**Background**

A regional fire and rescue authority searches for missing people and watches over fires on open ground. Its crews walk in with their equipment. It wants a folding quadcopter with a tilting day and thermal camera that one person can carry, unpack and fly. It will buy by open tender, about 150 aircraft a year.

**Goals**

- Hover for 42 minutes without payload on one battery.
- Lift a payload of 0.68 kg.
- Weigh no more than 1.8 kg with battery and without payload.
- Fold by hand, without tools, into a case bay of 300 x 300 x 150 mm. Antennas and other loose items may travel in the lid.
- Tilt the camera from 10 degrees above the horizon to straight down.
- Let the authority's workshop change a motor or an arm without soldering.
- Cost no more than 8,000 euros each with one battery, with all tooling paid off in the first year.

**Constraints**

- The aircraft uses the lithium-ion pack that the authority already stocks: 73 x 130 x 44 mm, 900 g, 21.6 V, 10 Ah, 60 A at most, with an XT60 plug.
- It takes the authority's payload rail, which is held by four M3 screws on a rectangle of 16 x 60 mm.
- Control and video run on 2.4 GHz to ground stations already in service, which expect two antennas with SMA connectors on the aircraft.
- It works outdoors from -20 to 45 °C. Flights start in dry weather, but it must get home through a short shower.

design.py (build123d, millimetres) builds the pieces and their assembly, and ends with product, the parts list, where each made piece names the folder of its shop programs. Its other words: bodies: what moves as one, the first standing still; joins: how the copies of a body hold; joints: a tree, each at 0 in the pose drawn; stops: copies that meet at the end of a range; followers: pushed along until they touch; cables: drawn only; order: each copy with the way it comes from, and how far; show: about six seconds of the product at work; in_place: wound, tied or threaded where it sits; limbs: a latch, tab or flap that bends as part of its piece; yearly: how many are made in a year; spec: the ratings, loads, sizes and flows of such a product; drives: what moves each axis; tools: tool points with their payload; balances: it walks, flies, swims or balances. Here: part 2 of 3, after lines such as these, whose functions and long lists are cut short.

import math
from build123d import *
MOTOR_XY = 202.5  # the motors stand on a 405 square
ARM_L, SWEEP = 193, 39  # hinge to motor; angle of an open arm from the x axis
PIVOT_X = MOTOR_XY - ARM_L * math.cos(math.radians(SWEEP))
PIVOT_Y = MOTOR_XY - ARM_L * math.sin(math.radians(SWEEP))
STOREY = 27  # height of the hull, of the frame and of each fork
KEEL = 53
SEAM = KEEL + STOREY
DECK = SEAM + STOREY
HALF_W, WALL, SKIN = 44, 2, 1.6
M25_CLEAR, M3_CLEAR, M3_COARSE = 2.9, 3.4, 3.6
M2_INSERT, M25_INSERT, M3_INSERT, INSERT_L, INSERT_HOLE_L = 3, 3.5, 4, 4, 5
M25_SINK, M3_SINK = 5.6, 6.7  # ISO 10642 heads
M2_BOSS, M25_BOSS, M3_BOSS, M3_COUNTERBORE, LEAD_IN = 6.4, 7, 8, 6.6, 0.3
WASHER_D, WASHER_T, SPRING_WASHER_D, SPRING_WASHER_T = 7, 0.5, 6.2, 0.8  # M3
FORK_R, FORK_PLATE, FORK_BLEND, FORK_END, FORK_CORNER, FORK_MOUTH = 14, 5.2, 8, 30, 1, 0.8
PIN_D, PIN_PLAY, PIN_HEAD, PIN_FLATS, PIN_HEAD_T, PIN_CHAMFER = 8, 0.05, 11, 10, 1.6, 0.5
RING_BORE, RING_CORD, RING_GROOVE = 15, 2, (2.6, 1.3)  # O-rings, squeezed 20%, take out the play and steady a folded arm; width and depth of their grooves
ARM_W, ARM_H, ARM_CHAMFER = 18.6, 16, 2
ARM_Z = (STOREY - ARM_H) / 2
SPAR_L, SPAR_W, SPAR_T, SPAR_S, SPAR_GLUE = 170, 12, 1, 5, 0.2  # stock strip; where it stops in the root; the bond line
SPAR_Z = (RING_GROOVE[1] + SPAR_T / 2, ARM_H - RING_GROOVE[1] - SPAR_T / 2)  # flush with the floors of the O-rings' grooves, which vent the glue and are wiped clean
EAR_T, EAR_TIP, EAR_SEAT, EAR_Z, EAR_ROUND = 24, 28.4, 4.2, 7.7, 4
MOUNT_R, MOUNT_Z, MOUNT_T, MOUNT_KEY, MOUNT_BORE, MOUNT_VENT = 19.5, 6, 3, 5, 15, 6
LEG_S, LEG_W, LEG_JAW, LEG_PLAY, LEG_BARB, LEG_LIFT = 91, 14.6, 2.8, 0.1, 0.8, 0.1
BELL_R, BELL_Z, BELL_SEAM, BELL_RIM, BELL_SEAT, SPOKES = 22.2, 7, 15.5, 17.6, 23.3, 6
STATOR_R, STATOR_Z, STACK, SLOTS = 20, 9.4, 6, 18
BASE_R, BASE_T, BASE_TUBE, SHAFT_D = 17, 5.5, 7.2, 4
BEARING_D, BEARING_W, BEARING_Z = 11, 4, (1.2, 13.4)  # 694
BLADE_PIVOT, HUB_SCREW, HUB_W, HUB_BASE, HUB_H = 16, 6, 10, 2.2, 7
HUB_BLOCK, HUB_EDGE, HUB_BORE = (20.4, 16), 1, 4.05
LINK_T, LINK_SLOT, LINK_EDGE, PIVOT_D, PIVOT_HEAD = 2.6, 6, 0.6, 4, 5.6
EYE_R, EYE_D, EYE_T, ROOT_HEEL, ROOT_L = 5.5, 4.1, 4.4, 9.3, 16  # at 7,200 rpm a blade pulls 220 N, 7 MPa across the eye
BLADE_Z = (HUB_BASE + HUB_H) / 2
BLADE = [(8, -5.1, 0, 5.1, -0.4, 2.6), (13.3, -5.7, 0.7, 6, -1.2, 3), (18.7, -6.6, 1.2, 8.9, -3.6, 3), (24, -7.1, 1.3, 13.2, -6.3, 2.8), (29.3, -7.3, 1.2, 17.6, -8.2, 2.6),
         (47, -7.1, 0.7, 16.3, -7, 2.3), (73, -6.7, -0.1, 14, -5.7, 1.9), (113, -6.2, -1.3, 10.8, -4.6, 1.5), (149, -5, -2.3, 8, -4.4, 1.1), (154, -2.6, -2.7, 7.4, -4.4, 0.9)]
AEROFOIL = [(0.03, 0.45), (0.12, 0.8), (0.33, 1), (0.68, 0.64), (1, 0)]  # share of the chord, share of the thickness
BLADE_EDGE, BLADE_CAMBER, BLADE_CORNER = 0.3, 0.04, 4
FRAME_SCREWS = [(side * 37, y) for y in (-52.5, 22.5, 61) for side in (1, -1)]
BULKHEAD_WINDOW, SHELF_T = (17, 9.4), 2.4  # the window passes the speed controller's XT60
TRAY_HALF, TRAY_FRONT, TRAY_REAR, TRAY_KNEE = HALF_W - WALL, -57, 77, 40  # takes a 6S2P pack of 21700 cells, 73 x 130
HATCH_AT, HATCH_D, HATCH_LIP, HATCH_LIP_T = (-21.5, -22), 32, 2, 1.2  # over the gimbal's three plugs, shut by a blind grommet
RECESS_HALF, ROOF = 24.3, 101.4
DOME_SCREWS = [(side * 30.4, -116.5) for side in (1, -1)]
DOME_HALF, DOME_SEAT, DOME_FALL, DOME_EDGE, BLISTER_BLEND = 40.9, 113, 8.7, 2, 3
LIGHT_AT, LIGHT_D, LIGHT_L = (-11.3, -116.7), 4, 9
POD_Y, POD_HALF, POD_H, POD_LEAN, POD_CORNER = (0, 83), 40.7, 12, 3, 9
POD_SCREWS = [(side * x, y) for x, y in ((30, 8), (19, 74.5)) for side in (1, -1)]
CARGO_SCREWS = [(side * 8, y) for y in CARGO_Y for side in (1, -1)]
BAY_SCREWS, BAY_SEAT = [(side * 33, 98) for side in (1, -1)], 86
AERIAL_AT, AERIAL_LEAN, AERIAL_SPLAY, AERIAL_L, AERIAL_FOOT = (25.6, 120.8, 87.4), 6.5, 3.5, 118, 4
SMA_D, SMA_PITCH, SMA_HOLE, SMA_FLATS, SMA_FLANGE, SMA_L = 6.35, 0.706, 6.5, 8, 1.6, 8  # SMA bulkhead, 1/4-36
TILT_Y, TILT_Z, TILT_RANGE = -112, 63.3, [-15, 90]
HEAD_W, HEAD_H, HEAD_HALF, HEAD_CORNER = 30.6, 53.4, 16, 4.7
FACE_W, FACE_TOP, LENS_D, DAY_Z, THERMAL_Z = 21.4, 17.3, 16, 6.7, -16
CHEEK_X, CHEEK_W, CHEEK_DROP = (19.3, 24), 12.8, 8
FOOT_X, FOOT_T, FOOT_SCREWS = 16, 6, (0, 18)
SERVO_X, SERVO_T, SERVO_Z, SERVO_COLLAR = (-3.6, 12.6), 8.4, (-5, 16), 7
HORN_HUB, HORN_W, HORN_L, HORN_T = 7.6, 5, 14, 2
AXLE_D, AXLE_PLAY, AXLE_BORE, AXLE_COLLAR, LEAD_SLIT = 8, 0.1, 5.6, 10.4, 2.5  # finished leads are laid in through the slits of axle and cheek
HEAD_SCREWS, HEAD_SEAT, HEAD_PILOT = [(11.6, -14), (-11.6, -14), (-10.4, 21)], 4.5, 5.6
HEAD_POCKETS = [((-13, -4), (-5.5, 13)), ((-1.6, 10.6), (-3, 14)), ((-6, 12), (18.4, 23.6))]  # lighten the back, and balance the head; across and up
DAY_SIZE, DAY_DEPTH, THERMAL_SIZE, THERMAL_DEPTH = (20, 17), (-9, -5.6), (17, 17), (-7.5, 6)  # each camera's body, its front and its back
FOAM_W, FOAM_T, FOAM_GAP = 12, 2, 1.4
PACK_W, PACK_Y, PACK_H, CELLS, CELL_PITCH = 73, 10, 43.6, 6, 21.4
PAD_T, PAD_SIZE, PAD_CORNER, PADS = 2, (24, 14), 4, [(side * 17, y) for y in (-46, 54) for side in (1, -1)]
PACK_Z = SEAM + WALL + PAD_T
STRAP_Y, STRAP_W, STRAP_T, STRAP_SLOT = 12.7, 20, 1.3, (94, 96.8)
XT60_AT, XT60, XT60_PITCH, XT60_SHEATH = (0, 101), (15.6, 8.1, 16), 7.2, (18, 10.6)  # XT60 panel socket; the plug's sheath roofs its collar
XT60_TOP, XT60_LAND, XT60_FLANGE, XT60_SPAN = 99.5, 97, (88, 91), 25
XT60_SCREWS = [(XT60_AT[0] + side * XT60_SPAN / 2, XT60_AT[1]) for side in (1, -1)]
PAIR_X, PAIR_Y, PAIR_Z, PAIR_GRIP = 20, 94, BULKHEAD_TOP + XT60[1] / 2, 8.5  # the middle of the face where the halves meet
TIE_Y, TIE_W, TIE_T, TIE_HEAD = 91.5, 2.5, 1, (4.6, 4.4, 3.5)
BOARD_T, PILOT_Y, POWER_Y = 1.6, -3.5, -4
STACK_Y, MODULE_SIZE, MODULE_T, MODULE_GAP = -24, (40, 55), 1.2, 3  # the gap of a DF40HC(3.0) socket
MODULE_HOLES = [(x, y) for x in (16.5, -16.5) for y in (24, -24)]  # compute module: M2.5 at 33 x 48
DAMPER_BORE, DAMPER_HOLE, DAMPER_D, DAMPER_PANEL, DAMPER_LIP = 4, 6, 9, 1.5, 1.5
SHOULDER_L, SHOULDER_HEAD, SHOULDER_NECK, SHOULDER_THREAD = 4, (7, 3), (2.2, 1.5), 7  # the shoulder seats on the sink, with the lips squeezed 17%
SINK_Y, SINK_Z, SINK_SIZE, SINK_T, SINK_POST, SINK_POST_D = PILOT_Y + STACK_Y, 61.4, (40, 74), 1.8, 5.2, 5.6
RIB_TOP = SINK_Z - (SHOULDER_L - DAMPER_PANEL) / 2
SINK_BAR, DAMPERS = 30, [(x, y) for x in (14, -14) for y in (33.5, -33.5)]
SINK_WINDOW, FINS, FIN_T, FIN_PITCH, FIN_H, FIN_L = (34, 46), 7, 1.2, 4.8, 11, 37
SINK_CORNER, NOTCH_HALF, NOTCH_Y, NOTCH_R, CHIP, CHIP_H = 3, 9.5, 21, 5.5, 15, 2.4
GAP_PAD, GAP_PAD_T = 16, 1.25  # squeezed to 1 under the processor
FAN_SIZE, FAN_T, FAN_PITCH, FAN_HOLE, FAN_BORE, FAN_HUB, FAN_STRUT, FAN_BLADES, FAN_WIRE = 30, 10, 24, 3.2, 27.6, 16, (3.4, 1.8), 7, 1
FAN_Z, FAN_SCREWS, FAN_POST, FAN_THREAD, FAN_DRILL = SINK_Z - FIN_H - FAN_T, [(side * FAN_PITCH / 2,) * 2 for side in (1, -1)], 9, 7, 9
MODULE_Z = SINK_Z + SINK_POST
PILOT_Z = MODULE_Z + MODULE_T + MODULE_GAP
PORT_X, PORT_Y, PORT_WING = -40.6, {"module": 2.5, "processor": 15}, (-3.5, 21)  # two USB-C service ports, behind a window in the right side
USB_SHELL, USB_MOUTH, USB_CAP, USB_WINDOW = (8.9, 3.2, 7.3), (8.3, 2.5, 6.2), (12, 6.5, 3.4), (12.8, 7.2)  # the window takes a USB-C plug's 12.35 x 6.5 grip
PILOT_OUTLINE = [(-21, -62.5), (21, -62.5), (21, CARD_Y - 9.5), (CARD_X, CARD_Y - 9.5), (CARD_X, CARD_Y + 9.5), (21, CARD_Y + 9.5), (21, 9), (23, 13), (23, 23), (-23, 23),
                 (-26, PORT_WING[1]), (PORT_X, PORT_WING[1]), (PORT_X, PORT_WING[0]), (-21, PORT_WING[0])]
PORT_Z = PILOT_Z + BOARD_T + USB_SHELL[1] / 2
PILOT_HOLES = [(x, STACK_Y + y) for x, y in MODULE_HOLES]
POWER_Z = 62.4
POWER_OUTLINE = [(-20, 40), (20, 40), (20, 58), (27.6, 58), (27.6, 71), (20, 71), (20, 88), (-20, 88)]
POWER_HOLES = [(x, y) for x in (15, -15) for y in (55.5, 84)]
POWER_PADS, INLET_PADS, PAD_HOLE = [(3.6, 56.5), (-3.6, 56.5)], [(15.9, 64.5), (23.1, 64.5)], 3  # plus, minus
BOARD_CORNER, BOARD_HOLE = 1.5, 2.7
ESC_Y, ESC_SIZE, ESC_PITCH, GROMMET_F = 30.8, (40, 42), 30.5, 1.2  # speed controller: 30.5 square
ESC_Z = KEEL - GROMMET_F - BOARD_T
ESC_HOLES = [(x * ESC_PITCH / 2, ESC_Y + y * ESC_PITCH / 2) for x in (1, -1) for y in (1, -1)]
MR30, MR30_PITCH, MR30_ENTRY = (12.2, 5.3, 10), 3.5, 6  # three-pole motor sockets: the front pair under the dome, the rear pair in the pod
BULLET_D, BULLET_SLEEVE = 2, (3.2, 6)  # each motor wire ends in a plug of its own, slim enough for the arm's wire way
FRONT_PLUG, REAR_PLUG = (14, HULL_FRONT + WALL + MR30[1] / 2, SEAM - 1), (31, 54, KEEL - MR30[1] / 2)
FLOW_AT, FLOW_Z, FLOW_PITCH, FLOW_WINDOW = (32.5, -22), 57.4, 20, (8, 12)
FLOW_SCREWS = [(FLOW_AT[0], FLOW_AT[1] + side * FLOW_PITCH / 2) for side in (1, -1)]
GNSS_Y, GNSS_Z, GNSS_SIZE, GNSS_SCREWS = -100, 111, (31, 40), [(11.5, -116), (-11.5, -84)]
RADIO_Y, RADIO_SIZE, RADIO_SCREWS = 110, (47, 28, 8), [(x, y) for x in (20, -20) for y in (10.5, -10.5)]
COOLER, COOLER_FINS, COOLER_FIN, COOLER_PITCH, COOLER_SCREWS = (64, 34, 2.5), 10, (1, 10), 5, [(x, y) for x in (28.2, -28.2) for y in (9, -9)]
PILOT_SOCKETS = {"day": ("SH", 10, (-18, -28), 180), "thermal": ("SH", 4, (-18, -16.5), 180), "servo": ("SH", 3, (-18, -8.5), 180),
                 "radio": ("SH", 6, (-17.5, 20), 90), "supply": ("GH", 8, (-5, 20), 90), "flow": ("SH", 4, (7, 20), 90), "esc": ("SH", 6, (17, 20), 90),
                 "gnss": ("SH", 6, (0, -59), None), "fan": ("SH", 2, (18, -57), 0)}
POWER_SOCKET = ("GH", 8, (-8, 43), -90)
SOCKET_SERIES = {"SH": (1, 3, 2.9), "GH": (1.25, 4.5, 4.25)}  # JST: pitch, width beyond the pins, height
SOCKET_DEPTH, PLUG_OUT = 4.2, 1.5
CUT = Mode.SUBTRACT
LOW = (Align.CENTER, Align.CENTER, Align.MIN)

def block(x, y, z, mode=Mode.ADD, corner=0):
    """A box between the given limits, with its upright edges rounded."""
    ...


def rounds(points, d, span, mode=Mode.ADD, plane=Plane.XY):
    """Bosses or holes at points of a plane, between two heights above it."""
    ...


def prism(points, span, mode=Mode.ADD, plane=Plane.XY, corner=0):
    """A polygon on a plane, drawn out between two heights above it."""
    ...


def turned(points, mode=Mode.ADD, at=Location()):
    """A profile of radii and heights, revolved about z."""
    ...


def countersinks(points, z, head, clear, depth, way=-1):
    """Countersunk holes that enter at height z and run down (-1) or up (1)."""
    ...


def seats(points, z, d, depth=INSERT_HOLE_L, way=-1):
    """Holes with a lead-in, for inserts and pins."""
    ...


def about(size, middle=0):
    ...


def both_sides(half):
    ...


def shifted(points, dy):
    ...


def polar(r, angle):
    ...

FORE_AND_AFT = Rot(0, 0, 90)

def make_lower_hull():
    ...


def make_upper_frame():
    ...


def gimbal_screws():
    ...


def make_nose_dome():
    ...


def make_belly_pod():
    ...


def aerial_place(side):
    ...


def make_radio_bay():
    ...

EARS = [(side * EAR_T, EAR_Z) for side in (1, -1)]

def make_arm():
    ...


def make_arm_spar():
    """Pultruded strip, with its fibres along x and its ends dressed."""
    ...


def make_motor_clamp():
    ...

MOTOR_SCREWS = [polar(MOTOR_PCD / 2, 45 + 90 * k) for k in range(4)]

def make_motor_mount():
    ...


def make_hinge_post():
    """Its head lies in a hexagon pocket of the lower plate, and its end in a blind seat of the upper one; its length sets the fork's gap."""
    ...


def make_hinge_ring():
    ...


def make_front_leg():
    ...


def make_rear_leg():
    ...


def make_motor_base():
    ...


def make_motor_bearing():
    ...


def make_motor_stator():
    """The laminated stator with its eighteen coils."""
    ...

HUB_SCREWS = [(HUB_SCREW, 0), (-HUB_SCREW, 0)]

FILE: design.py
def make_motor_bell():
    inner, shaft = STATOR_R + 0.25, SHAFT_D / 2
    with BuildPart() as bell:
        turned([(inner, BELL_Z), (BELL_R - 0.4, BELL_Z), (BELL_R, BELL_Z + 0.4), (BELL_R, BELL_SEAM - 0.4), (BELL_R - 0.4, BELL_SEAM), (BELL_R, BELL_SEAM + 0.4), (BELL_R, BELL_RIM),
                (BELL_R - 1.2, BELL_RIM + 1.6), (18, BELL_RIM + 2.7), (9, BELL_SEAT - 1.2), (9, BELL_SEAT), (shaft, BELL_SEAT), (shaft, BELL_SEAT + 2.1), (shaft - 0.4, BELL_SEAT + 2.5), (0, BELL_SEAT + 2.5),
                (0, 0.2), (2.8, 0.2), (2.8, BEARING_Z[0] - 0.1), (shaft, BEARING_Z[0] - 0.1), (shaft, BELL_RIM + 0.2), (8.5, BELL_RIM + 0.2), (8.5, BELL_RIM + 3), (inner, BELL_RIM + 0.8)])
        with BuildSketch(Plane.XY.offset(BELL_RIM + 0.6)) as windows:
            Circle(BELL_R - 1.8)
            Circle(9.6, mode=CUT)
            with PolarLocations(14, SPOKES, start_angle=10):
                Rectangle(16, 2.7, mode=CUT)
            fillet(windows.vertices(), 1.9)
        extrude(amount=6, mode=CUT)
        rounds(HUB_SCREWS, 3, (BELL_RIM, BELL_SEAT), CUT)
    return bell.part


def hub_plan():
    with BuildSketch() as plan:
        SlotCenterToCenter(2 * BLADE_PIVOT, HUB_W)
        RectangleRounded(*HUB_BLOCK, HUB_EDGE)
    return plan.sketch


BLADE_PIVOTS = [(BLADE_PIVOT, 0), (-BLADE_PIVOT, 0)]


def make_propeller_hub():
    plan = hub_plan()
    with BuildPart() as hub:
        extrude(plan, HUB_BASE)
        block(about(HUB_BLOCK[0]), about(HUB_BLOCK[1]), (HUB_BASE, HUB_H), corner=HUB_EDGE)
        rounds(BLADE_PIVOTS, PIVOT_D, (0, HUB_H), CUT)
        rounds(HUB_SCREWS, M3_CLEAR, (0, HUB_H), CUT)
        rounds([(0, 0)], HUB_BORE, (0, HUB_H), CUT)
    return hub.part


def make_hub_link():
    with BuildPart() as link:
        with BuildSketch():
            SlotCenterToCenter(2 * BLADE_PIVOT, HUB_W)
            SlotCenterToCenter(2 * HUB_SCREW + 4, LINK_SLOT, mode=CUT)
        extrude(amount=LINK_T)
        fillet(link.faces().sort_by(Axis.Z)[-1].edges(), LINK_EDGE)
        countersinks(BLADE_PIVOTS, LINK_T, PIVOT_HEAD, PIVOT_D, LINK_T)
    return link.part


def make_blade_pivot():
    return screw(PIVOT_D, HUB_H + LINK_T, PIVOT_HEAD, 0, "sunk")


def aerofoil(row, hand):
    """Points of a blade section, from the trailing edge over the back, round the nose and along the face."""
    _, lead_y, lead_z, trail_y, trail_z, thick = row
    chord = math.hypot(trail_y - lead_y, trail_z - lead_z)
    point = lambda f, up: (hand * (lead_y + f * (trail_y - lead_y)), lead_z + f * (trail_z - lead_z) + 4 * BLADE_CAMBER * chord * f * (1 - f) + up)
    halves = [(f, max(full * thick, BLADE_EDGE) / 2) for f, full in AEROFOIL]
    return [*[point(f, half) for f, half in reversed(halves)], point(0, 0), *[point(f, -half) for f, half in halves]]


def blade(hand):
    """A folding blade along +x; hand 1 turns clockwise seen from above."""
    along = [-math.sqrt(f) for f, _ in reversed(AEROFOIL)] + [0] + [math.sqrt(f) for f, _ in AEROFOIL]
    with BuildPart() as part:
        for rows in (BLADE[:BLADE_CORNER + 1], BLADE[BLADE_CORNER:-1], BLADE[-2:]):
            for row in rows:
                with BuildSketch(Plane.YZ.offset(row[0])):
                    with BuildLine():
                        skin = add(Edge.make_spline([Vector(*point) for point in aerofoil(row, hand)], parameters=along)).edge()
                        Line(skin @ 0, skin @ 1)
                    make_face()
            loft()
        rounds([(0, 0)], 2 * EYE_R, about(EYE_T))
        prism([(0, EYE_R), (ROOT_HEEL, EYE_R), (ROOT_L, 2.7), (ROOT_L, -2.7), (ROOT_HEEL, -EYE_R), (0, -EYE_R)], about(EYE_T))
        rounds([(0, 0)], EYE_D, about(EYE_T), CUT)
    return part.part


def make_clockwise_blade():
    return blade(1)


def make_anticlockwise_blade():
    return blade(-1)


# ---------------------------------------------------------------- gimbal; origins on the tilt axis
def horn_outline(play):
    with BuildSketch(Plane.YZ.offset(CHEEK_X[0])) as outline:
        Circle(HORN_HUB / 2 + play)
        with Locations((0, HORN_L / 2)):
            SlotCenterToCenter(HORN_L, HORN_W + 2 * play, rotation=90)
    return outline.sketch


def cheek(side):
    top, (inner, outer) = ROOF - TILT_Z, CHEEK_X
    with BuildPart() as part:
        block((side * inner, side * outer), about(CHEEK_W), (-CHEEK_DROP, top))
        fillet(part.edges().filter_by(Axis.X).group_by(Axis.Z)[0], 4)
        block((side * FOOT_X, side * outer), (-CHEEK_W / 2, FOOT_SCREWS[1] + 4.5), (top - FOOT_T, top))
        seats([(side * (FOOT_X + outer) / 2, y) for y in FOOT_SCREWS], top, M3_INSERT)
    return part.part


def make_drive_cheek():
    blank, horn = cheek(1), horn_outline(0.15)
    with BuildPart() as part:
        add(blank)
        extrude(horn, HORN_T, mode=CUT)
        rounds([(0, 0)], M25_CLEAR, CHEEK_X, CUT, Plane.YZ)
        turned([(0, 0), (M25_SINK / 2, 0), (0, -M25_SINK / 2)], CUT, Pos(CHEEK_X[1], 0, 0) * Rot(0, 90, 0))
    return part.part


def make_idler_cheek():
    blank, span = cheek(-1), [-x for x in CHEEK_X]
    with BuildPart() as part:
        add(blank)
        rounds([(0, 0)], AXLE_D, span, CUT, Plane.YZ)
        turned([(0, 0), (AXLE_D / 2 + LEAD_IN, 0), (0, -AXLE_D / 2 - LEAD_IN)], CUT, Pos(-CHEEK_X[0], 0, 0) * Rot(0, 90, 0))
        block(span, (0, CHEEK_W), about(LEAD_SLIT), CUT)
    return part.part


def head_room():
    """Pockets for the servo, the cameras, the axle and the leads."""
    with BuildPart() as room:
        block((SERVO_X[0] - 0.15, SERVO_X[1] + 0.15), about(SERVO_T + 0.3), (SERVO_Z[0] - 0.15, SERVO_Z[1] + 0.15))
        rounds([(0, 0)], SERVO_COLLAR + 0.4, (0, HEAD_W), plane=Plane.YZ)
        rounds([(0, 0)], AXLE_D, (-HEAD_W, 0), plane=Plane.YZ)
        block((AXLE_X - AXLE_NECK[0] - 0.2, SERVO_X[0]), about(AXLE_COLLAR + 0.6), (-7.5, 13))
        block(about(DAY_SIZE[0] + 0.5), (DAY_DEPTH[0], 0), about(DAY_SIZE[1] + 0.5, DAY_Z))
        block(about(THERMAL_SIZE[0] + 0.5), (THERMAL_DEPTH[0], THERMAL_DEPTH[1] + FOAM_GAP), about(THERMAL_SIZE[1] + 0.5, THERMAL_Z))
        rounds([(0, DAY_Z), (0, THERMAL_Z)], LENS_D, (0, HEAD_HALF), plane=Plane.XZ)
    return room.part


def make_camera_front():
    room = head_room()
    with BuildPart() as front:
        with BuildSketch(Plane.XZ.offset(2)):
            RectangleRounded(HEAD_W, HEAD_H, HEAD_CORNER)
        with BuildSketch(Plane.XZ.offset(HEAD_HALF)):
            with Locations((0, (FACE_TOP - HEAD_H / 2) / 2)):
                RectangleRounded(FACE_W, FACE_TOP + HEAD_H / 2, FACE_W / 2 - 1.3)
        loft()
        extrude(front.faces().sort_by(Axis.Y)[-1], 2)
        add(room, mode=CUT)
        rounds(HEAD_SCREWS, 1.8, (0, HEAD_PILOT), CUT, Plane.XZ)
    return front.part


def make_camera_back():
    room = head_room()
    with BuildPart() as back:
        with BuildSketch(Plane.XZ):
            RectangleRounded(HEAD_W, HEAD_H, HEAD_CORNER)
        extrude(amount=-HEAD_HALF)
        chamfer(back.faces().sort_by(Axis.Y)[-1].edges(), 1.3)
        add(room, mode=CUT)
        for across, up in HEAD_POCKETS:
            block(across, (0, HEAD_HALF - WALL), up, CUT)
        rounds(HEAD_SCREWS, 2.5, (-HEAD_SEAT, 0), CUT, Plane.XZ)
        rounds(HEAD_SCREWS, 4.6, (-HEAD_HALF, -HEAD_SEAT), CUT, Plane.XZ)
    return back.part


AXLE_NECK, AXLE_SHOULDER, AXLE_END = (1, 3.6), 7.2, 12.2
AXLE_X = AXLE_NECK[1] - 0.2 - HEAD_W / 2


def make_tilt_axle():
    """Hollow and slit, for the camera leads; the halves of the head close on its neck."""
    r, collar, journal, bore = AXLE_D / 2, AXLE_COLLAR / 2, (AXLE_D - AXLE_PLAY) / 2, AXLE_BORE / 2
    with BuildPart() as axle:
        turned([(bore, 0), (collar, 0), (collar, AXLE_NECK[0]), (r, AXLE_NECK[0]), (r, AXLE_NECK[1]), (collar, AXLE_NECK[1]), (collar, AXLE_SHOULDER), (journal, AXLE_SHOULDER),
                (journal, AXLE_END - LEAD_IN), (journal - LEAD_IN, AXLE_END), (bore, AXLE_END)])
        block((0, collar), about(LEAD_SLIT), (0, AXLE_END), CUT)
    return axle.part


def make_servo_case():
    with BuildPart() as case:
        block(SERVO_X, about(SERVO_T), SERVO_Z)
        fillet(case.edges().filter_by(Axis.X), 0.8)
        rounds([(0, 0)], SERVO_COLLAR, (SERVO_X[1], HEAD_W / 2), plane=Plane.YZ)
        rounds([(0, 0)], 5, (6, HEAD_W), CUT, Plane.YZ)
    return case.part


HORN_THREAD = 14.5


def make_servo_output():
    """The output shaft with its splined horn."""
    horn = horn_outline(0)
    with BuildPart() as output:
        rounds([(0, 0)], 4.9, (6.1, CHEEK_X[0]), plane=Plane.YZ)
        rounds([(0, 0)], HORN_HUB, (HEAD_W / 2 + 0.3, CHEEK_X[0]), plane=Plane.YZ)
        extrude(horn, HORN_T)
        rounds([(0, 0)], 2.5, (HORN_THREAD, CHEEK_X[1]), CUT, Plane.YZ)
    return output.part


LENS_SEAT = 2


def camera(size, depth):
    """A camera module that looks along +z from the front of its body."""
    reach, r = HEAD_HALF + depth[0] - 0.5, LENS_D / 2 - 0.15
    seat = HEAD_HALF + depth[0] - LENS_SEAT
    with BuildPart() as module:
        block(*map(about, size), (depth[0] - depth[1], 0))
        turned([(0, 0), (r, 0), (r, reach), (r - 1, reach), (4.8, seat), (0, seat)])
    return module.part


def make_day_camera():
    return camera(DAY_SIZE, DAY_DEPTH)


def make_thermal_core():
    return camera(THERMAL_SIZE, THERMAL_DEPTH)


def make_camera_pad():
    with BuildPart() as pad:
        Box(FOAM_W, FOAM_W, FOAM_T, align=LOW)
    return pad.part


def make_lens():
    with BuildPart() as lens:
        with BuildSketch(Plane.XZ):
            with BuildLine():
                ThreePointArc((0, 1.5), (2.4, 1.25), (4.7, 0.4))
                Polyline((4.7, 0.4), (4.7, 0), (0, 0), (0, 1.5))
            make_face()
        revolve(axis=Axis.Z)
    return lens.part


# ---------------------------------------------------------------- electronics
def make_heat_sink():
    with BuildPart() as sink:
        block(about(SINK_SIZE[0]), about(SINK_SIZE[1]), (0, SINK_POST), corner=SINK_CORNER)
        block(about(SINK_SIZE[0]), about(2 * SINK_BAR), (SINK_T, SINK_POST), CUT)
        for end in (1, -1):
            block(about(2 * NOTCH_HALF), (end * NOTCH_Y, end * SINK_SIZE[1]), (0, SINK_POST), CUT, NOTCH_R)
        rounds(MODULE_HOLES, SINK_POST_D, (SINK_T, SINK_POST))
        with BuildSketch():
            with GridLocations(FIN_PITCH, 0, FINS, 1):
                Rectangle(FIN_T, FIN_L)
        extrude(amount=-FIN_H)
        for x, y in FAN_SCREWS:
            block(about(FIN_PITCH, x), (math.copysign(FAN_POST, y), math.copysign(FIN_L / 2, y)), (-FIN_H, 0))
            turned([(0, 0), (1.5, 0), (1.5, FAN_THREAD), (1.25, FAN_THREAD), (1.25, FAN_DRILL - 0.45), (0, FAN_DRILL)], CUT, Pos(x, y, -FIN_H))
        rounds(MODULE_HOLES, 2.5, (0, SINK_POST), CUT)
        rounds(DAMPERS, 3, (0, SINK_POST), CUT)
    return sink.part


def make_fan_frame():
    """Its outlet, with the struts, lies on z = 0; the leads leave toward -y."""
    with BuildPart() as frame:
        block(about(FAN_SIZE), about(FAN_SIZE), (0, FAN_T), corner=2.5)
        rounds([(0, 0)], FAN_BORE, (0, FAN_T), CUT)
        with BuildSketch():
            Circle(FAN_HUB / 2)
            with PolarLocations((FAN_HUB + FAN_BORE) / 4, 3, start_angle=-90):
                Rectangle((FAN_BORE - FAN_HUB) / 2 + 1, FAN_STRUT[0])
        extrude(amount=FAN_STRUT[1])
        rounds([(x, y) for x in about(FAN_PITCH) for y in about(FAN_PITCH)], FAN_HOLE, (0, FAN_T), CUT)
        block(about(2 * FAN_WIRE + 0.1), (-FAN_SIZE, 1 - FAN_HUB / 2), (0, FAN_WIRE + 0.1), CUT)
    return frame.part


def make_fan_rotor():
    low, high, tip = FAN_STRUT[1] + 0.4, FAN_T - 0.5, FAN_BORE / 2 - 0.5
    with BuildPart() as vane:
        for r, lean in ((FAN_HUB / 2 - 1.4, 48), (tip + 2, 28)):
            across, up = polar(1, lean)
            half = (high - low - 1.2) / up / 2
            with BuildSketch(Plane((r, 0, (low + high) / 2), (0, across, up), (1, 0, 0))):
                with BuildLine():
                    ThreePointArc((-half, 0), (0, 0.14 * half + 0.7), (half, 0))
                    ThreePointArc((half, 0), (0, 0.14 * half), (-half, 0))
                make_face()
        loft()
        rounds([(0, 0)], 2 * tip, (low, high), Mode.INTERSECT)
    with BuildPart() as rotor:
        rounds([(0, 0)], FAN_HUB, (low, high))
        with PolarLocations(0, FAN_BLADES):
            add(vane.part)
    return rotor.part


def make_damper():
    return grommet(DAMPER_BORE, DAMPER_HOLE, DAMPER_D, DAMPER_PANEL, DAMPER_LIP)


def make_shoulder_screw():
    """The shoulder's end lies on z = 0, and the thread points to -z."""
    r, head, top, (neck, neck_l) = DAMPER_BORE / 2, SHOULDER_HEAD[0] / 2, SHOULDER_L + SHOULDER_HEAD[1], SHOULDER_NECK
    with BuildPart() as part:
        turned([(0, top), (head - 0.3, top), (head, top - 0.3), (head, SHOULDER_L), (r, SHOULDER_L), (r, 0), (neck / 2, 0), (neck / 2, -neck_l), (1.5, -neck_l),
                (1.5, 0.3 - SHOULDER_THREAD), (1.2, -SHOULDER_THREAD), (0, -SHOULDER_THREAD)])
        with BuildSketch(Plane.XY.offset(top)):
            RegularPolygon(1, 6, major_radius=False)
        extrude(amount=-1.5, mode=CUT)
    return part.part


def make_thermal_pad():
    with BuildPart() as pad:
        Box(GAP_PAD, GAP_PAD, GAP_PAD_T, align=LOW)
    return pad.part

MODULE_ROWS, MODULE_SHIFT, DF40_PLUG, DF40_SOCKET, DF40_ENTRY = (17, -17), -2.5, (1.8, 21, 1.1), (3.4, 22.6, 2.9), 1.1


def make_compute_module():
    """Processor down, its two 100-pin plugs up."""
    with BuildPart() as module:
        block(about(MODULE_SIZE[0]), about(MODULE_SIZE[1]), (0, MODULE_T), corner=3.5)
        rounds(MODULE_HOLES, BOARD_HOLE, (0, MODULE_T), CUT)
        block(about(CHIP), about(CHIP), (-CHIP_H, 0))
        block(about(14), (10, 20), (-1, 0))
        block(about(12), (-20, -10), (-1, 0))
        for x in MODULE_ROWS:
            block(about(DF40_PLUG[0], x), about(DF40_PLUG[1], MODULE_SHIFT), (MODULE_T, MODULE_T + DF40_PLUG[2]))
    return module.part


def make_module_socket():
    """It hangs under the autopilot board."""
    with BuildPart() as part:
        block(about(DF40_SOCKET[0]), about(DF40_SOCKET[1]), (-DF40_SOCKET[2], 0))
        block(about(DF40_PLUG[0]), about(DF40_PLUG[1]), (-DF40_SOCKET[2], DF40_ENTRY - DF40_SOCKET[2]), CUT)
    return part.part


def board(outline, holes):
    """holes: points by diameter."""
    with BuildPart() as part:
        prism(outline, (0, BOARD_T), corner=BOARD_CORNER)
        for d, points in holes.items():
            rounds(points, d, (0, BOARD_T), CUT)
    return part.part


def make_autopilot_board():
    return board(PILOT_OUTLINE, {BOARD_HOLE: PILOT_HOLES})


def make_power_board():
    return board(POWER_OUTLINE, {BOARD_HOLE: POWER_HOLES, PAD_HOLE: POWER_PADS + INLET_PADS})


def socket(series, pins, upright=False):
    """A JST board socket with its keyed plug; the mouth faces +x, or up."""
    pitch, beyond, height = SOCKET_SERIES[series]
    width = (pins - 1) * pitch + beyond
    with BuildPart() as part:
        if upright:
            block(about(width), about(height), (0, SOCKET_DEPTH))
            block(about(width - 1.5), about(height - 0.8), (0, SOCKET_DEPTH + PLUG_OUT))
        else:
            block(about(SOCKET_DEPTH), about(width), (0, height))
            block((0, SOCKET_DEPTH / 2 + PLUG_OUT), about(width - 1.5), (0.4, height - 0.4))
    return part.part


def oval(size, span, mode=Mode.ADD):
    """A USB-C section between two places on x."""
    with BuildSketch(Plane.YZ.offset(min(span))) as section:
        SlotOverall(*size[:2])
    extrude(section.sketch, abs(span[1] - span[0]), mode=mode)


def make_service_socket():
    """USB-C; its mouth is at x = 0 and faces -x. Its tongue is left out"""
    with BuildPart() as part:
        oval(USB_SHELL, (0, USB_SHELL[2]))
        oval(USB_MOUTH, (0, USB_MOUTH[2]), CUT)
    return part.part


def make_dust_cap():
    with BuildPart() as cap:
        prism(both_sides([(USB_CAP[0] / 2, z) for z in about(USB_CAP[1])]), (-USB_CAP[2], 0), plane=Plane.YZ, corner=1)
        oval([size + 2 * PLUG_TIGHT for size in USB_MOUTH], (0, USB_MOUTH[2] - 1))
    return cap.part


ESC_SOCKET, PHASE_Y = (10, ESC_Y + 2), (1.4, 4.2, 7)


def make_speed_controller():
    with BuildPart() as esc:
        block(about(ESC_SIZE[0]), about(ESC_SIZE[1], ESC_Y), (0, BOARD_T), corner=3)
        rounds(ESC_HOLES, 4, (0, BOARD_T), CUT)
        with Locations((0, ESC_Y, 0)):
            with GridLocations(5.6, 6.6, 4, 6):
                Box(5, 6, 1.2, align=(Align.CENTER, Align.CENTER, Align.MAX))
        with Locations((-3, ESC_Y - 3, BOARD_T)):
            with GridLocations(8, 8, 2, 2):
                Box(5, 5, 1, align=LOW)
        block(about(8, ESC_SOCKET[0]), about(3, ESC_SOCKET[1]), (BOARD_T, BOARD_T + 5))
    return esc.part


PLUG_TIGHT = 0.03


def keyed_tongue(size, span, mode):
    """The tongue of a power plug, with one corner cut off."""
    x, y = size[0] / 2, size[1] / 2
    prism([(x, y), (-x, y), (-x, -y), (x - 1.2, -y), (x, 1.2 - y)], span, mode)


MR30_PINS = [k * MR30_PITCH for k in (-1, 0, 1)]


def make_motor_socket():
    with BuildPart() as part:
        block(about(MR30[0]), about(MR30[1]), (-MR30[2], 0), corner=0.8)
        rounds([(x, 0) for x in MR30_PINS], BULLET_D, (-MR30_ENTRY - 0.5, 0), CUT)
    return part.part


def make_motor_plug():
    with BuildPart() as part:
        pin, sleeve = (BULLET_D + PLUG_TIGHT) / 2, BULLET_SLEEVE[0] / 2
        turned([(0, -MR30_ENTRY), (pin - 0.4, -MR30_ENTRY), (pin, 0.6 - MR30_ENTRY), (pin, 0), (sleeve, 0), (sleeve, BULLET_SLEEVE[1]), (0, BULLET_SLEEVE[1])])
    return part.part


def grommet(bore, hole, flange, panel, lip):
    with BuildPart() as part:
        turned([(bore / 2, -lip), (flange / 2, -lip), (flange / 2, 0), (hole / 2, 0), (hole / 2, panel), (flange / 2, panel), (flange / 2, panel + lip), (bore / 2, panel + lip)])
    return part.part


def make_grommet():
    return grommet(2.6, 4, 6.5, BOARD_T, GROMMET_F)


def make_hatch_grommet():
    rim = grommet(HATCH_D - 3, HATCH_D, HATCH_D + 2 * HATCH_LIP, WALL, HATCH_LIP_T)
    with BuildPart() as part:
        add(rim)
        rounds([(0, 0)], HATCH_D - 2, (WALL, WALL + HATCH_LIP_T))
    return part.part


def make_flow_sensor():
    with BuildPart() as sensor:
        block(about(12), about(26), (0, 1), corner=2)
        block(about(FLOW_WINDOW[0] - 1), about(FLOW_WINDOW[1] - 1), (-3, 0))
        rounds([(0, -2.5)], 4.5, (-3.8, -3))
        rounds([(0, 2.2), (0, 4.2)], 1.4, (-3, -2.5), CUT)
        block((-6, -2), about(6), (1, 2.8))
        rounds([(0, y) for y in about(FLOW_PITCH)], 2.2, (0, 1), CUT)
    return sensor.part


def make_satellite_receiver():
    rear = GNSS_Y + GNSS_SIZE[1] / 2
    with BuildPart() as receiver:
        block(about(GNSS_SIZE[0]), about(GNSS_SIZE[1], GNSS_Y), (0, 1.2), corner=2)
        block(about(25), about(25, GNSS_Y), (1.2, 5.2), corner=3)
        block(about(12), about(16, GNSS_Y), (-2.4, 0))
        block(about(8), (rear - 4, rear), (1.2, 4.1))
        block(about(1.6, LIGHT_AT[0]), about(1.6, LIGHT_AT[1]), (1.2, 1.9))
        rounds(GNSS_SCREWS, 2.2, (0, 1.2), CUT)
    return receiver.part


def make_light_pipe():
    with BuildPart() as pipe:
        Cylinder(LIGHT_D / 2, LIGHT_L, align=LOW)
        fillet(pipe.edges().sort_by(Axis.Z)[-1], 1.3)
    return pipe.part


RADIO_SEAT = 2


def make_radio():
    with BuildPart() as radio:
        block(about(RADIO_SIZE[0]), about(RADIO_SIZE[1]), (0, RADIO_SIZE[2]), corner=1.5)
        rounds(RADIO_SCREWS, 5, (RADIO_SEAT, RADIO_SIZE[2]), CUT)
        rounds(RADIO_SCREWS, 2.3, (0, RADIO_SEAT), CUT)
    return radio.part


def cooler_section():
    """The extruded section: x, z, with the radio's face at z = 0."""
    half, base, (fin, depth) = COOLER[0] / 2, -COOLER[2], COOLER_FIN
    middles = [((COOLER_FINS - 1) / 2 - k) * COOLER_PITCH for k in range(COOLER_FINS // 2)]
    return both_sides([(half, 0), (half, base), *[point for x in middles for point in ((x + fin / 2, base), (x + fin / 2, base - depth), (x - fin / 2, base - depth), (x - fin / 2, base))]])


def make_radio_heat_sink():
    with BuildPart() as sink:
        prism(cooler_section(), about(COOLER[1]), plane=Plane.XZ)
        rounds(RADIO_SCREWS, 2, (-COOLER[2], 0), CUT)
        rounds(COOLER_SCREWS, M3_COARSE, (-COOLER[2], 0), CUT)
    return sink.part


SMA_DROP = 7.5


def make_antenna_socket():
    with BuildPart() as jack:
        turned([(0, -SMA_DROP - 1.5), (2.2, -SMA_DROP - 1.5), (2.2, -WALL), (SMA_D / 2, -WALL), (SMA_D / 2, SMA_L), (0, SMA_L)])
        with BuildSketch(Plane.XY.offset(-WALL)):
            RegularPolygon(SMA_FLATS / 2, 6, major_radius=False, rotation=30)
        extrude(amount=-SMA_FLANGE)
    return jack.part


def make_antenna():
    with BuildPart() as antenna:
        turned([(SMA_D / 2, AERIAL_FOOT), (5, AERIAL_FOOT), (5.6, AERIAL_FOOT + 1), (5.6, 26), (4.9, 27), (3.5, AERIAL_L), (0, AERIAL_L), (0, SMA_L), (SMA_D / 2, SMA_L)])
        fillet(antenna.edges().filter_by(GeomType.CIRCLE).sort_by(Axis.Z)[-1], 2.7)
    return antenna.part


# ---------------------------------------------------------------- battery
PACK_L = CELLS * CELL_PITCH + 1.2
LEAD_BOSS = (14, 34), -1, (30, 43)  # where the leads leave the wrap: across, out, up
BALANCE_AT, BALANCE = (24, 14), (20, 5.6, 7.6)  # the balance plug, taped to the pack's rear face


def make_battery():
    """Two rows of six 21700 cells across the aircraft, in shrink wrap."""
    r, end = (PACK_L - (CELLS - 1) * CELL_PITCH) / 2, PACK_W / 2 - 0.6
    with BuildPart() as pack:
        with BuildSketch(Plane.YZ) as side:
            with Locations((0, PACK_H - r)):
                with GridLocations(CELL_PITCH, 0, CELLS, 1):
                    Circle(r)
            fillet(side.vertices().filter_by(lambda v: v.Y > PACK_H - r + 1), 16)
            with Locations((0, (PACK_H - r) / 2)):
                Rectangle(PACK_L, PACK_H - r)
            fillet(side.vertices().group_by(Axis.Y)[0], r - 1)
        extrude(amount=end, both=True)
        fillet([edge for face in pack.faces().filter_by(Axis.X) for edge in face.edges()], 2)
        # the ends of the cells show through the wrap
        for k in range(CELLS):
            for z in (r, PACK_H - r):
                turned([(0, -PACK_W / 2), (6, -PACK_W / 2), (8, 0.2 - end), (8, end - 0.2), (6, PACK_W / 2), (0, PACK_W / 2)], at=Pos(0, (k - (CELLS - 1) / 2) * CELL_PITCH, z) * Rot(0, 90, 0))
        block(LEAD_BOSS[0], (PACK_L / 2 - r, PACK_L / 2 + LEAD_BOSS[1]), LEAD_BOSS[2], corner=2)
        block(about(BALANCE[0], BALANCE_AT[0]), (PACK_L / 2 - 1, PACK_L / 2 + BALANCE[1]), (BALANCE_AT[1], BALANCE_AT[1] + BALANCE[2]))
    return pack.part


def make_battery_pad():
    with BuildPart() as pad:
        block(about(PAD_SIZE[0]), about(PAD_SIZE[1]), (0, PAD_T), corner=PAD_CORNER)
    return pad.part


def make_battery_strap():
    """Webbing over the pack; each end passes its slot and laps back on itself, so that the buckle draws the pack down on its pads."""
    top, edge, slot = PACK_Z + PACK_H, PACK_W / 2, STRAP_SLOT[1]
    inside = [(TRAY_HALF - STRAP_T, slot - STRAP_T), (TRAY_HALF - STRAP_T, slot), (HALF_W, slot), (HALF_W, DECK), (edge, top - 1.3), (edge - 1.6, top)]
    outside = [(HALF_W + STRAP_T, slot - STRAP_T), (HALF_W + STRAP_T, DECK + 0.3), (edge + 1.2, top - 0.5), (edge - 2.7, top + 2), (edge - 19, top + 3.6)]
    with BuildPart() as strap:
        prism(both_sides(outside), about(STRAP_W), plane=Plane.XZ)
        prism(both_sides(inside), about(STRAP_W), CUT, Plane.XZ)
        for side in (1, -1):
            block((side * (TRAY_HALF - STRAP_T), side * TRAY_HALF), about(STRAP_W), (slot, top - 10))
        with Locations(Pos(edge + 4.5, 0, top - 7.3) * Rot(0, -20, 0)):
            Box(2.4, STRAP_W + 4, 6.6)
    return strap.part


XT60_ENTRY, XT60_GRIP = 7.5, 13


def make_battery_socket():
    """Its mouth is at z = 0."""
    flange = [z - XT60_TOP for z in XT60_FLANGE]
    with BuildPart() as part:
        block(about(XT60[0]), about(XT60[1]), (-XT60[2], 0), corner=1)
        block(about(XT60_SPAN + 6), about(XT60_SHEATH[1]), flange, corner=3)
        keyed_tongue((XT60[0] - 2, XT60[1] - 2), (-XT60_ENTRY, 0), CUT)
        rounds([(x, 0) for x in about(XT60_SPAN)], 2.5, flange, CUT)
    return part.part


def make_battery_plug():
    with BuildPart() as part:
        block(*map(about, XT60_SHEATH), (0, XT60_GRIP), corner=2)
        keyed_tongue((XT60[0] - 2 + PLUG_TIGHT, XT60[1] - 2 + PLUG_TIGHT), (-XT60_ENTRY, 0), Mode.ADD)
    return part.part


def make_lead_socket():
    """The shrouded half of an XT60 pair, on the side of the load; its mouth is at z = 0."""
    with BuildPart() as part:
        block(about(XT60[0]), about(XT60[1]), (-XT60[2], 0), corner=1)
        keyed_tongue((XT60[0] - 2, XT60[1] - 2), (-XT60_ENTRY, 0), CUT)
    return part.part


def make_lead_plug():
    with BuildPart() as part:
        block(about(XT60[0]), about(XT60[1]), (0, PAIR_GRIP), corner=1)
        keyed_tongue((XT60[0] - 2 + PLUG_TIGHT, XT60[1] - 2 + PLUG_TIGHT), (-XT60_ENTRY, 0), Mode.ADD)
    return part.part


def make_cable_tie():
    """Drawn shut round one half of an XT60 pair and the shelf under it."""
    low, high = -XT60[1] / 2 - SHELF_T, XT60[1] / 2
    with BuildPart() as tie:
        for grow, corner, mode in ((TIE_T, TIE_T, Mode.ADD), (0, 0, CUT)):
            prism(both_sides([(XT60[0] / 2 + grow, low - grow), (XT60[0] / 2 + grow, high + grow)]), about(TIE_W), mode, Plane.XZ, corner)
        block(about(TIE_HEAD[0]), about(TIE_HEAD[1]), (low - TIE_HEAD[2], low))
    return tie.part


# ---------------------------------------------------------------- standard parts
PITCH = {2: 0.4, 2.5: 0.45, 3: 0.5}


def screw(d, length, head, height, kind):
    """The origin is where the head bears (the top of a countersunk one); the shank points to -z."""
    shank = [(d / 2, 0.1 * d - length), (0.4 * d, -length), (0, -length)]
    crown = {"cap": [(0, height), (head / 2 - 0.15, height), (head / 2, height - 0.15), (head / 2, 0), (d / 2, 0)],
             "button": [(0, height), (0.22 * head, height), (0.42 * head, 0.55 * height), (head / 2, 0.15 * height), (head / 2, 0), (d / 2, 0)],
             "sunk": [(0, 0), (head / 2 - 0.01, 0), (d / 2, (d - head) / 2 + 0.01)]}[kind]
    with BuildPart() as part:
        turned(crown + shank)
        with BuildSketch(Plane.XY.offset(crown[0][1])):
            RegularPolygon(0.32 * d, 6, major_radius=False)
        extrude(amount=-0.35 * d, mode=CUT)
    return part.part


def ring(bore, outside, height, z=0):
    with BuildPart() as part:
        turned([(bore / 2, z), (outside / 2, z), (outside / 2, z + height), (bore / 2, z + height)])
    return part.part


def nut(d, flats, height):
    with BuildPart() as part:
        with BuildSketch():
            RegularPolygon(flats / 2, 6, major_radius=False)
            Circle(d / 2, mode=CUT)
        extrude(amount=height)
    return part.part


def make_clamp_nut():
    hexagon = nut(3, 5.5, 2.4)
    with BuildPart() as part:
        add(hexagon)
        turned([(1.5, 2.4), (2.6, 2.4), (2.2, 4), (1.5, 4)])
    return part.part


# ---------------------------------------------------------------- places
# Corner: side, end, angle of the hub from x, the swing of its two blades, hand
CORNERS = {"front left": (1, -1, 42, (-1, 4), 1), "front right": (-1, -1, 118, (20, 25), -1), "rear left": (1, 1, 132, (4, 3), -1), "rear right": (-1, 1, 53, (1, 2), 1)}
HEADING = {name: math.degrees(math.atan2(end * (MOTOR_XY - PIVOT_Y), side * (MOTOR_XY - PIVOT_X))) for name, (side, end, *_) in CORNERS.items()}
FORKS = [Location((side * PIVOT_X, end * PIVOT_Y, KEEL if end > 0 else SEAM), HEADING[name]) for name, (side, end, *_) in CORNERS.items()]
ARMS = [fork * Pos(0, 0, ARM_Z) for fork in FORKS]
CUPS = [arm * Pos(ARM_L, 0, 0) for arm in ARMS]
MOTORS = [cup * Pos(0, 0, MOUNT_Z + MOUNT_T) for cup in CUPS]
BELLS = [Location(motor.position, corner[2]) for motor, corner in zip(MOTORS, CORNERS.values())]
HUBS = [bell * Pos(0, 0, BELL_SEAT) for bell in BELLS]
BLADES = [[hub * Rot(0, 0, 180 * k) * Pos(BLADE_PIVOT, 0, BLADE_Z) * Rot(0, 0, swing) for k, swing in enumerate(corner[3])] for hub, corner in zip(HUBS, CORNERS.values())]
TILT = Pos(0, TILT_Y, TILT_Z)
UPSIDE_DOWN, ALONG_X, AGAINST_X, FORWARD, BACKWARD = Rot(180, 0, 0), Rot(0, 90, 0), Rot(0, -90, 0), Rot(90, 0, 0), Rot(-90, 0, 0)
MOTOR_PLUGS = [Pos(side * x, y, z) * turn for (x, y, z), turn in ((FRONT_PLUG, Location()), (REAR_PLUG, BACKWARD)) for side in (1, -1)]
PAIRS = [Pos(side * PAIR_X, PAIR_Y, PAIR_Z) * turn for side, turn in ((1, BACKWARD), (-1, FORWARD * Rot(0, 0, 180)))]  # XT60: minus lies at the keyed end of every half
PORTS, FAN = [Pos(PORT_X, PILOT_Y + y, PORT_Z) for y in PORT_Y.values()], Pos(0, SINK_Y, FAN_Z)
PILOT_TOP, POWER_TOP = PILOT_Z + BOARD_T, POWER_Z + BOARD_T
PILOT, POWER = Pos(0, PILOT_Y, PILOT_TOP), Pos(0, POWER_Y, POWER_TOP)  # the top faces of the two boards


def socket_place(entry, face):
    return face * Location((*entry[2], 0), entry[3] or 0)


def at(points, z, turn=Location()):
    return [Pos(x, y, z) * turn for x, y in points]


if __name__ == "__main__":
    arm, clamp, mount, post, front_leg, rear_leg = make_arm(), make_motor_clamp(), make_motor_mount(), make_hinge_post(), make_front_leg(), make_rear_leg()
    spar = make_arm_spar()
    base, stator, bearing, bell, hub, link, pivot = make_motor_base(), make_motor_stator(), make_motor_bearing(), make_motor_bell(), make_propeller_hub(), make_hub_link(), make_blade_pivot()
    clockwise, anticlockwise, lens, pad, esc_grommet = make_clockwise_blade(), make_anticlockwise_blade(), make_lens(), make_battery_pad(), make_grommet()
    antenna, jack, jack_nut, camera_pad = make_antenna(), make_antenna_socket(), nut(SMA_D, SMA_FLATS, 1.8), make_camera_pad()
    hinge_ring, damper, motor_socket, motor_plug, module_socket = make_hinge_ring(), make_damper(), make_motor_socket(), make_motor_plug(), make_module_socket()
    lead_socket, lead_plug, tie, port, dust_cap, shoulder_screw = make_lead_socket(), make_lead_plug(), make_cable_tie(), make_service_socket(), make_dust_cap(), make_shoulder_screw()
    sunk_6, sunk_8, sunk_16 = (screw(3, length, M3_SINK, 0, "sunk") for length in (6, 8, 16))
    cap_10, cap_14 = (screw(3, length, 5.5, 3, "cap") for length in (10, 14))
    button_8, button_12, button_16 = (screw(3, length, 5.7, 1.65, "button") for length in (8, 12, 16))
    small_6, small_8, small_10 = (screw(2.5, length, 4.7, 1.4, "button") for length in (6, 8, 10))
    pan_m2, tapping, nut_m3 = screw(2, 5, 4, 1.6, "button"), screw(2.2, 9.5, 4.2, 1.8, "button"), make_clamp_nut()
    insert_m2, insert_m25, insert_m3 = (ring(d, outside, INSERT_L, -INSERT_L) for d, outside in ((2, M2_INSERT), (2.5, M25_INSERT), (3, M3_INSERT)))
    washer, spring_washer, spacer = ring(3.2, WASHER_D, WASHER_T), ring(3.1, SPRING_WASHER_D, SPRING_WASHER_T), ring(2.7, 5, MODULE_GAP)
    four_way, six_way, eight_way = socket("SH", 4), socket("SH", 6), socket("GH", 8)
    ears = [place * Pos(0, t, z) for place in CUPS for t, z in EARS]
    pilot_holes, power_holes, dampers = shifted(PILOT_HOLES, PILOT_Y), shifted(POWER_HOLES, POWER_Y), shifted(DAMPERS, SINK_Y)
    cooler_screws, ring_z = shifted(COOLER_SCREWS, RADIO_Y), RING_GROOVE[1] + (FORK_PLATE - ARM_Z)
    assembly = Compound(children=[
        FORE_AND_AFT * make_lower_hull(),  # Lower hull-1
        FORE_AND_AFT * make_upper_frame(),  # Upper frame-1
        Location() * make_nose_dome(),  # Nose dome-1
        Location() * make_belly_pod(),  # Belly pod-1
        Location() * make_radio_bay(),  # Radio bay-1
        *[place * arm for place in ARMS],  # Arm
        *[place * Pos(SPAR_S, 0, z) * spar for place in ARMS for z in SPAR_Z],  # Arm spar
        *[place * clamp for place in CUPS],  # Motor clamp
        *[place * Pos(0, 0, MOUNT_Z) * mount for place in CUPS],  # Motor mount
        *[place * Pos(LEG_S, 0, 0) * front_leg for place in ARMS[:2]],  # Front leg
        *[place * Pos(LEG_S, 0, 0) * rear_leg for place in ARMS[2:]],  # Rear leg
        *[place * Pos(0, 0, PIN_HEAD_T) * post for place in FORKS],  # Hinge post
        *[place * Pos(0, 0, STOREY) * sunk_8 for place in FORKS],  # Hinge screw, nylon patch
        *[place * Pos(0, 0, z) * hinge_ring for place in ARMS for z in (ring_z / 2, ARM_H - ring_z / 2)],  # Hinge ring
        *[ear * Pos(EAR_SEAT + WASHER_T + SPRING_WASHER_T, 0, 0) * ALONG_X * cap_14 for ear in ears],  # Clamp screw
        *[ear * Pos(EAR_SEAT + WASHER_T, 0, 0) * ALONG_X * spring_washer for ear in ears],  # Clamp spring washer
        *[ear * Pos(EAR_SEAT, 0, 0) * ALONG_X * washer for ear in ears],  # Clamp washer
        *[ear * Pos(-EAR_SEAT, 0, 0) * AGAINST_X * nut_m3 for ear in ears],  # Clamp nut
        *[place * base for place in MOTORS],  # Motor base
        *[place * stator for place in MOTORS],  # Motor stator
        *[place * Pos(0, 0, z) * bearing for place in MOTORS for z in BEARING_Z],  # Motor bearing
        *[place * bell for place in BELLS],  # Motor bell
        *[place * hole * button_8 for place in MOTORS for hole in at(MOTOR_SCREWS, -MOUNT_T, UPSIDE_DOWN)],  # Motor screw, thread lock
        *[place * motor_socket for place in MOTOR_PLUGS],  # Motor socket
        *[place * Pos(x, 0, 0) * motor_plug for place in MOTOR_PLUGS for x in MR30_PINS],  # Motor plug
        *[place * hub for place in HUBS],  # Propeller hub
        *[place * Pos(0, 0, HUB_H) * link for place in HUBS],  # Hub link
        *[place * hole * pivot for place in HUBS for hole in at(BLADE_PIVOTS, HUB_H + LINK_T)],  # Blade pivot
        *[place * hole * button_12 for place in HUBS for hole in at(HUB_SCREWS, HUB_H)],  # Hub screw, thread lock
        *[place * clockwise for place in BLADES[0] + BLADES[3]],  # Clockwise blade
        *[place * anticlockwise for place in BLADES[1] + BLADES[2]],  # Anticlockwise blade
        TILT * make_drive_cheek(),  # Drive cheek-1
        TILT * make_idler_cheek(),  # Idler cheek-1
        TILT * make_camera_front(),  # Camera front-1
        TILT * make_camera_back(),  # Camera back-1
        TILT * Pos(AXLE_X, 0, 0) * AGAINST_X * make_tilt_axle(),  # Tilt axle-1
        TILT * make_servo_case(),  # Tilt servo case-1
        TILT * make_servo_output(),  # Tilt servo output-1
        TILT * Pos(CHEEK_X[1], 0, 0) * ALONG_X * screw(2.5, 8, M25_SINK, 0, "sunk"),  # Horn screw, nylon patch-1
        TILT * Pos(0, DAY_DEPTH[0], DAY_Z) * FORWARD * make_day_camera(),  # Day camera-1
        TILT * Pos(0, THERMAL_DEPTH[0], THERMAL_Z) * FORWARD * make_thermal_core(),  # Thermal core-1
        TILT * Pos(0, LENS_SEAT - HEAD_HALF, DAY_Z) * FORWARD * lens,  # Day lens-1
        TILT * Pos(0, LENS_SEAT - HEAD_HALF, THERMAL_Z) * FORWARD * lens,  # Thermal lens-1
        *[TILT * Pos(*spot) * BACKWARD * camera_pad for spot in ((3, DAY_DEPTH[1], DAY_Z), (0, THERMAL_DEPTH[1], THERMAL_Z))],  # Camera pad
        *[TILT * Pos(x, HEAD_SEAT, z) * BACKWARD * tapping for x, z in HEAD_SCREWS],  # Camera screw
        *[place * cap_10 for place in at(gimbal_screws(), DECK)],  # Gimbal screw
        *[place * damper for place in at(dampers, RIB_TOP - DAMPER_PANEL)],  # Stack grommet
        Pos(0, SINK_Y, SINK_Z) * make_heat_sink(),  # Heat sink-1
        FAN * make_fan_frame(),  # Fan frame-1
        FAN * make_fan_rotor(),  # Fan rotor-1
        *[FAN * place * button_16 for place in at(FAN_SCREWS, 0, UPSIDE_DOWN)],  # Fan screw, nylon patch
        Pos(0, SINK_Y, SINK_Z + SINK_T) * make_thermal_pad(),  # Thermal pad-1
        Pos(0, SINK_Y, MODULE_Z) * make_compute_module(),  # Compute module-1
        *[Pos(x, SINK_Y + MODULE_SHIFT, PILOT_Z) * module_socket for x in MODULE_ROWS],  # Module socket
        *[place * spacer for place in at(pilot_holes, MODULE_Z + MODULE_T)],  # Board spacer
        Pos(0, PILOT_Y, PILOT_Z) * make_autopilot_board(),  # Autopilot board-1
        socket_place(PILOT_SOCKETS["day"], PILOT) * socket("SH", 10),  # Ten-way socket-1
        socket_place(PILOT_SOCKETS["servo"], PILOT) * socket("SH", 3),  # Three-way socket-1
        *[socket_place(PILOT_SOCKETS[name], PILOT) * four_way for name in ("thermal", "flow")],  # Four-way socket
        *[socket_place(PILOT_SOCKETS[name], PILOT) * six_way for name in ("radio", "esc")],  # Six-way socket
        socket_place(PILOT_SOCKETS["gnss"], PILOT) * socket("SH", 6, upright=True),  # Upright socket-1
        socket_place(PILOT_SOCKETS["fan"], PILOT) * socket("SH", 2),  # Two-way socket-1
        *[place * port for place in PORTS],  # Service socket
        *[place * dust_cap for place in PORTS],  # Dust cap
        socket_place(PILOT_SOCKETS["supply"], PILOT) * eight_way,  # Supply socket-1
        socket_place(POWER_SOCKET, POWER) * eight_way,  # Supply socket-2
        Pos(0, POWER_Y, POWER_Z) * make_power_board(),  # Power board-1
        Pos(*XT60_AT, XT60_TOP) * make_battery_socket(),  # Battery socket-1
        Pos(*XT60_AT, XT60_TOP) * make_battery_plug(),  # Battery plug-1
        *[place * lead_socket for place in PAIRS],  # Lead socket
        *[place * lead_plug for place in PAIRS],  # Lead plug
        *[Pos(side * PAIR_X, TIE_Y, PAIR_Z) * tie for side in (1, -1)],  # Cable tie
        Pos(0, 0, ESC_Z) * make_speed_controller(),  # Speed controller-1
        *[place * esc_grommet for place in at(ESC_HOLES, ESC_Z)],  # Grommet
        Pos(*FLOW_AT, FLOW_Z) * make_flow_sensor(),  # Flow sensor-1
        Pos(0, 0, GNSS_Z) * make_satellite_receiver(),  # Satellite receiver-1
        Pos(*LIGHT_AT, GNSS_Z + 2.4) * make_light_pipe(),  # Light pipe-1
        Pos(0, RADIO_Y, KEEL) * make_radio(),  # Radio-1
        Pos(0, RADIO_Y, KEEL) * make_radio_heat_sink(),  # Radio heat sink-1
        *[aerial_place(side) * jack for side in (1, -1)],  # Antenna socket
        *[aerial_place(side) * jack_nut for side in (1, -1)],  # Antenna nut
        *[aerial_place(side) * antenna for side in (1, -1)],  # Antenna
        Pos(*HATCH_AT, SEAM) * make_hatch_grommet(),  # Hatch grommet-1
        *[place * pad for place in at(PADS, SEAM + WALL)],  # Battery pad
        Pos(0, PACK_Y, PACK_Z) * make_battery(),  # Battery-1
        Pos(0, STRAP_Y, 0) * make_battery_strap(),  # Battery strap-1
        *[place * sunk_6 for place in at(FRAME_SCREWS, SEAM + WALL)],  # Frame screw
        *[place * sunk_16 for place in at(POD_SCREWS, KEEL - POD_H, UPSIDE_DOWN)],  # Pod screw
        *[place * shoulder_screw for place in at(dampers, SINK_Z, UPSIDE_DOWN)],  # Sink screw, nylon patch
        *[place * button_8 for place in at(cooler_screws, KEEL - COOLER[2], UPSIDE_DOWN)],  # Radio sink screw

        *[place * cap_10 for place in at(DOME_SCREWS, DOME_SEAT) + at(BAY_SCREWS, BAY_SEAT)],  # Cover screw
        *[place * small_10 for place in at(pilot_holes, PILOT_TOP)],  # Stack screw
        *[place * small_10 for place in at(XT60_SCREWS, XT60_LAND)],  # Socket screw
        *[place * small_6 for place in at(power_holes, POWER_TOP)],  # Power board screw
        *[place * small_8 for place in at(ESC_HOLES, ESC_Z - GROMMET_F, UPSIDE_DOWN)],  # Controller screw, nylon patch
        *[place * pan_m2 for place in at(FLOW_SCREWS, FLOW_Z + 1) + at(GNSS_SCREWS, GNSS_Z + 1.2) + at(shifted(RADIO_SCREWS, RADIO_Y), KEEL + RADIO_SEAT)],  # Module screw
        *[place * insert_m3 for place in at(FRAME_SCREWS + BAY_SCREWS, SEAM)],  # Hull insert
        *[place * insert_m3 for place in at(POD_SCREWS + cooler_screws, KEEL, UPSIDE_DOWN)],  # Keel insert
        *[place * insert_m3 for place in at(DOME_SCREWS, DECK) + at(gimbal_screws(), ROOF)],  # Nose insert
        *[place * insert_m3 for place in at(CARGO_SCREWS, KEEL - POD_H, UPSIDE_DOWN)],  # Cargo insert
        *[place * insert_m25 for place in at(power_holes, POWER_Z) + at(ESC_HOLES, KEEL, UPSIDE_DOWN)],  # Board insert
        *[place * insert_m2 for place in at(FLOW_SCREWS, FLOW_Z) + at(GNSS_SCREWS, GNSS_Z)],  # Small insert
    ])


# ---------------------------------------------------------------- cables
def lead(body, corners, radius, place=Location()):
    """Points and directions of a cable along straight runs between corners, bent at that radius."""
    points = [(place * Pos(*corner)).position for corner in corners]
    ways = [(b - a).normalized() for a, b in zip(points, points[1:])]
    stations = [(points[0], ways[0])]
    for corner, before, after in zip(points[1:], ways, ways[1:]):
        reach = radius * math.tan(math.radians(before.get_angle(after)) / 2)
        stations += [(corner - before * reach, before), (corner + after * reach, after)]
    stations.append((points[-1], ways[-1]))
    apart = [station for station, last in zip(stations, [None] + stations) if not last or (station[0] - last[0]).length > 0.6]
    return [[body, [round(v, 2) for v in point], [round(v, 3) for v in way]] for point, way in apart]


def cable(d, colour, corners):
    return {"d": d, "finish": f"{colour} silicone", "through": lead("airframe", corners, 3.1 * d)}


def mouth(entry, face):
    """Where the lead leaves the plug of a board socket."""
    return tuple((socket_place(entry, face) * Pos(SOCKET_DEPTH / 2 + PLUG_OUT, 0, SOCKET_SERIES[entry[0]][2] / 2)).position)


PHASE_D, PHASE_PITCH, PHASE_BEND = 1.8, 1.9, 5.6  # 20 AWG silicone wire
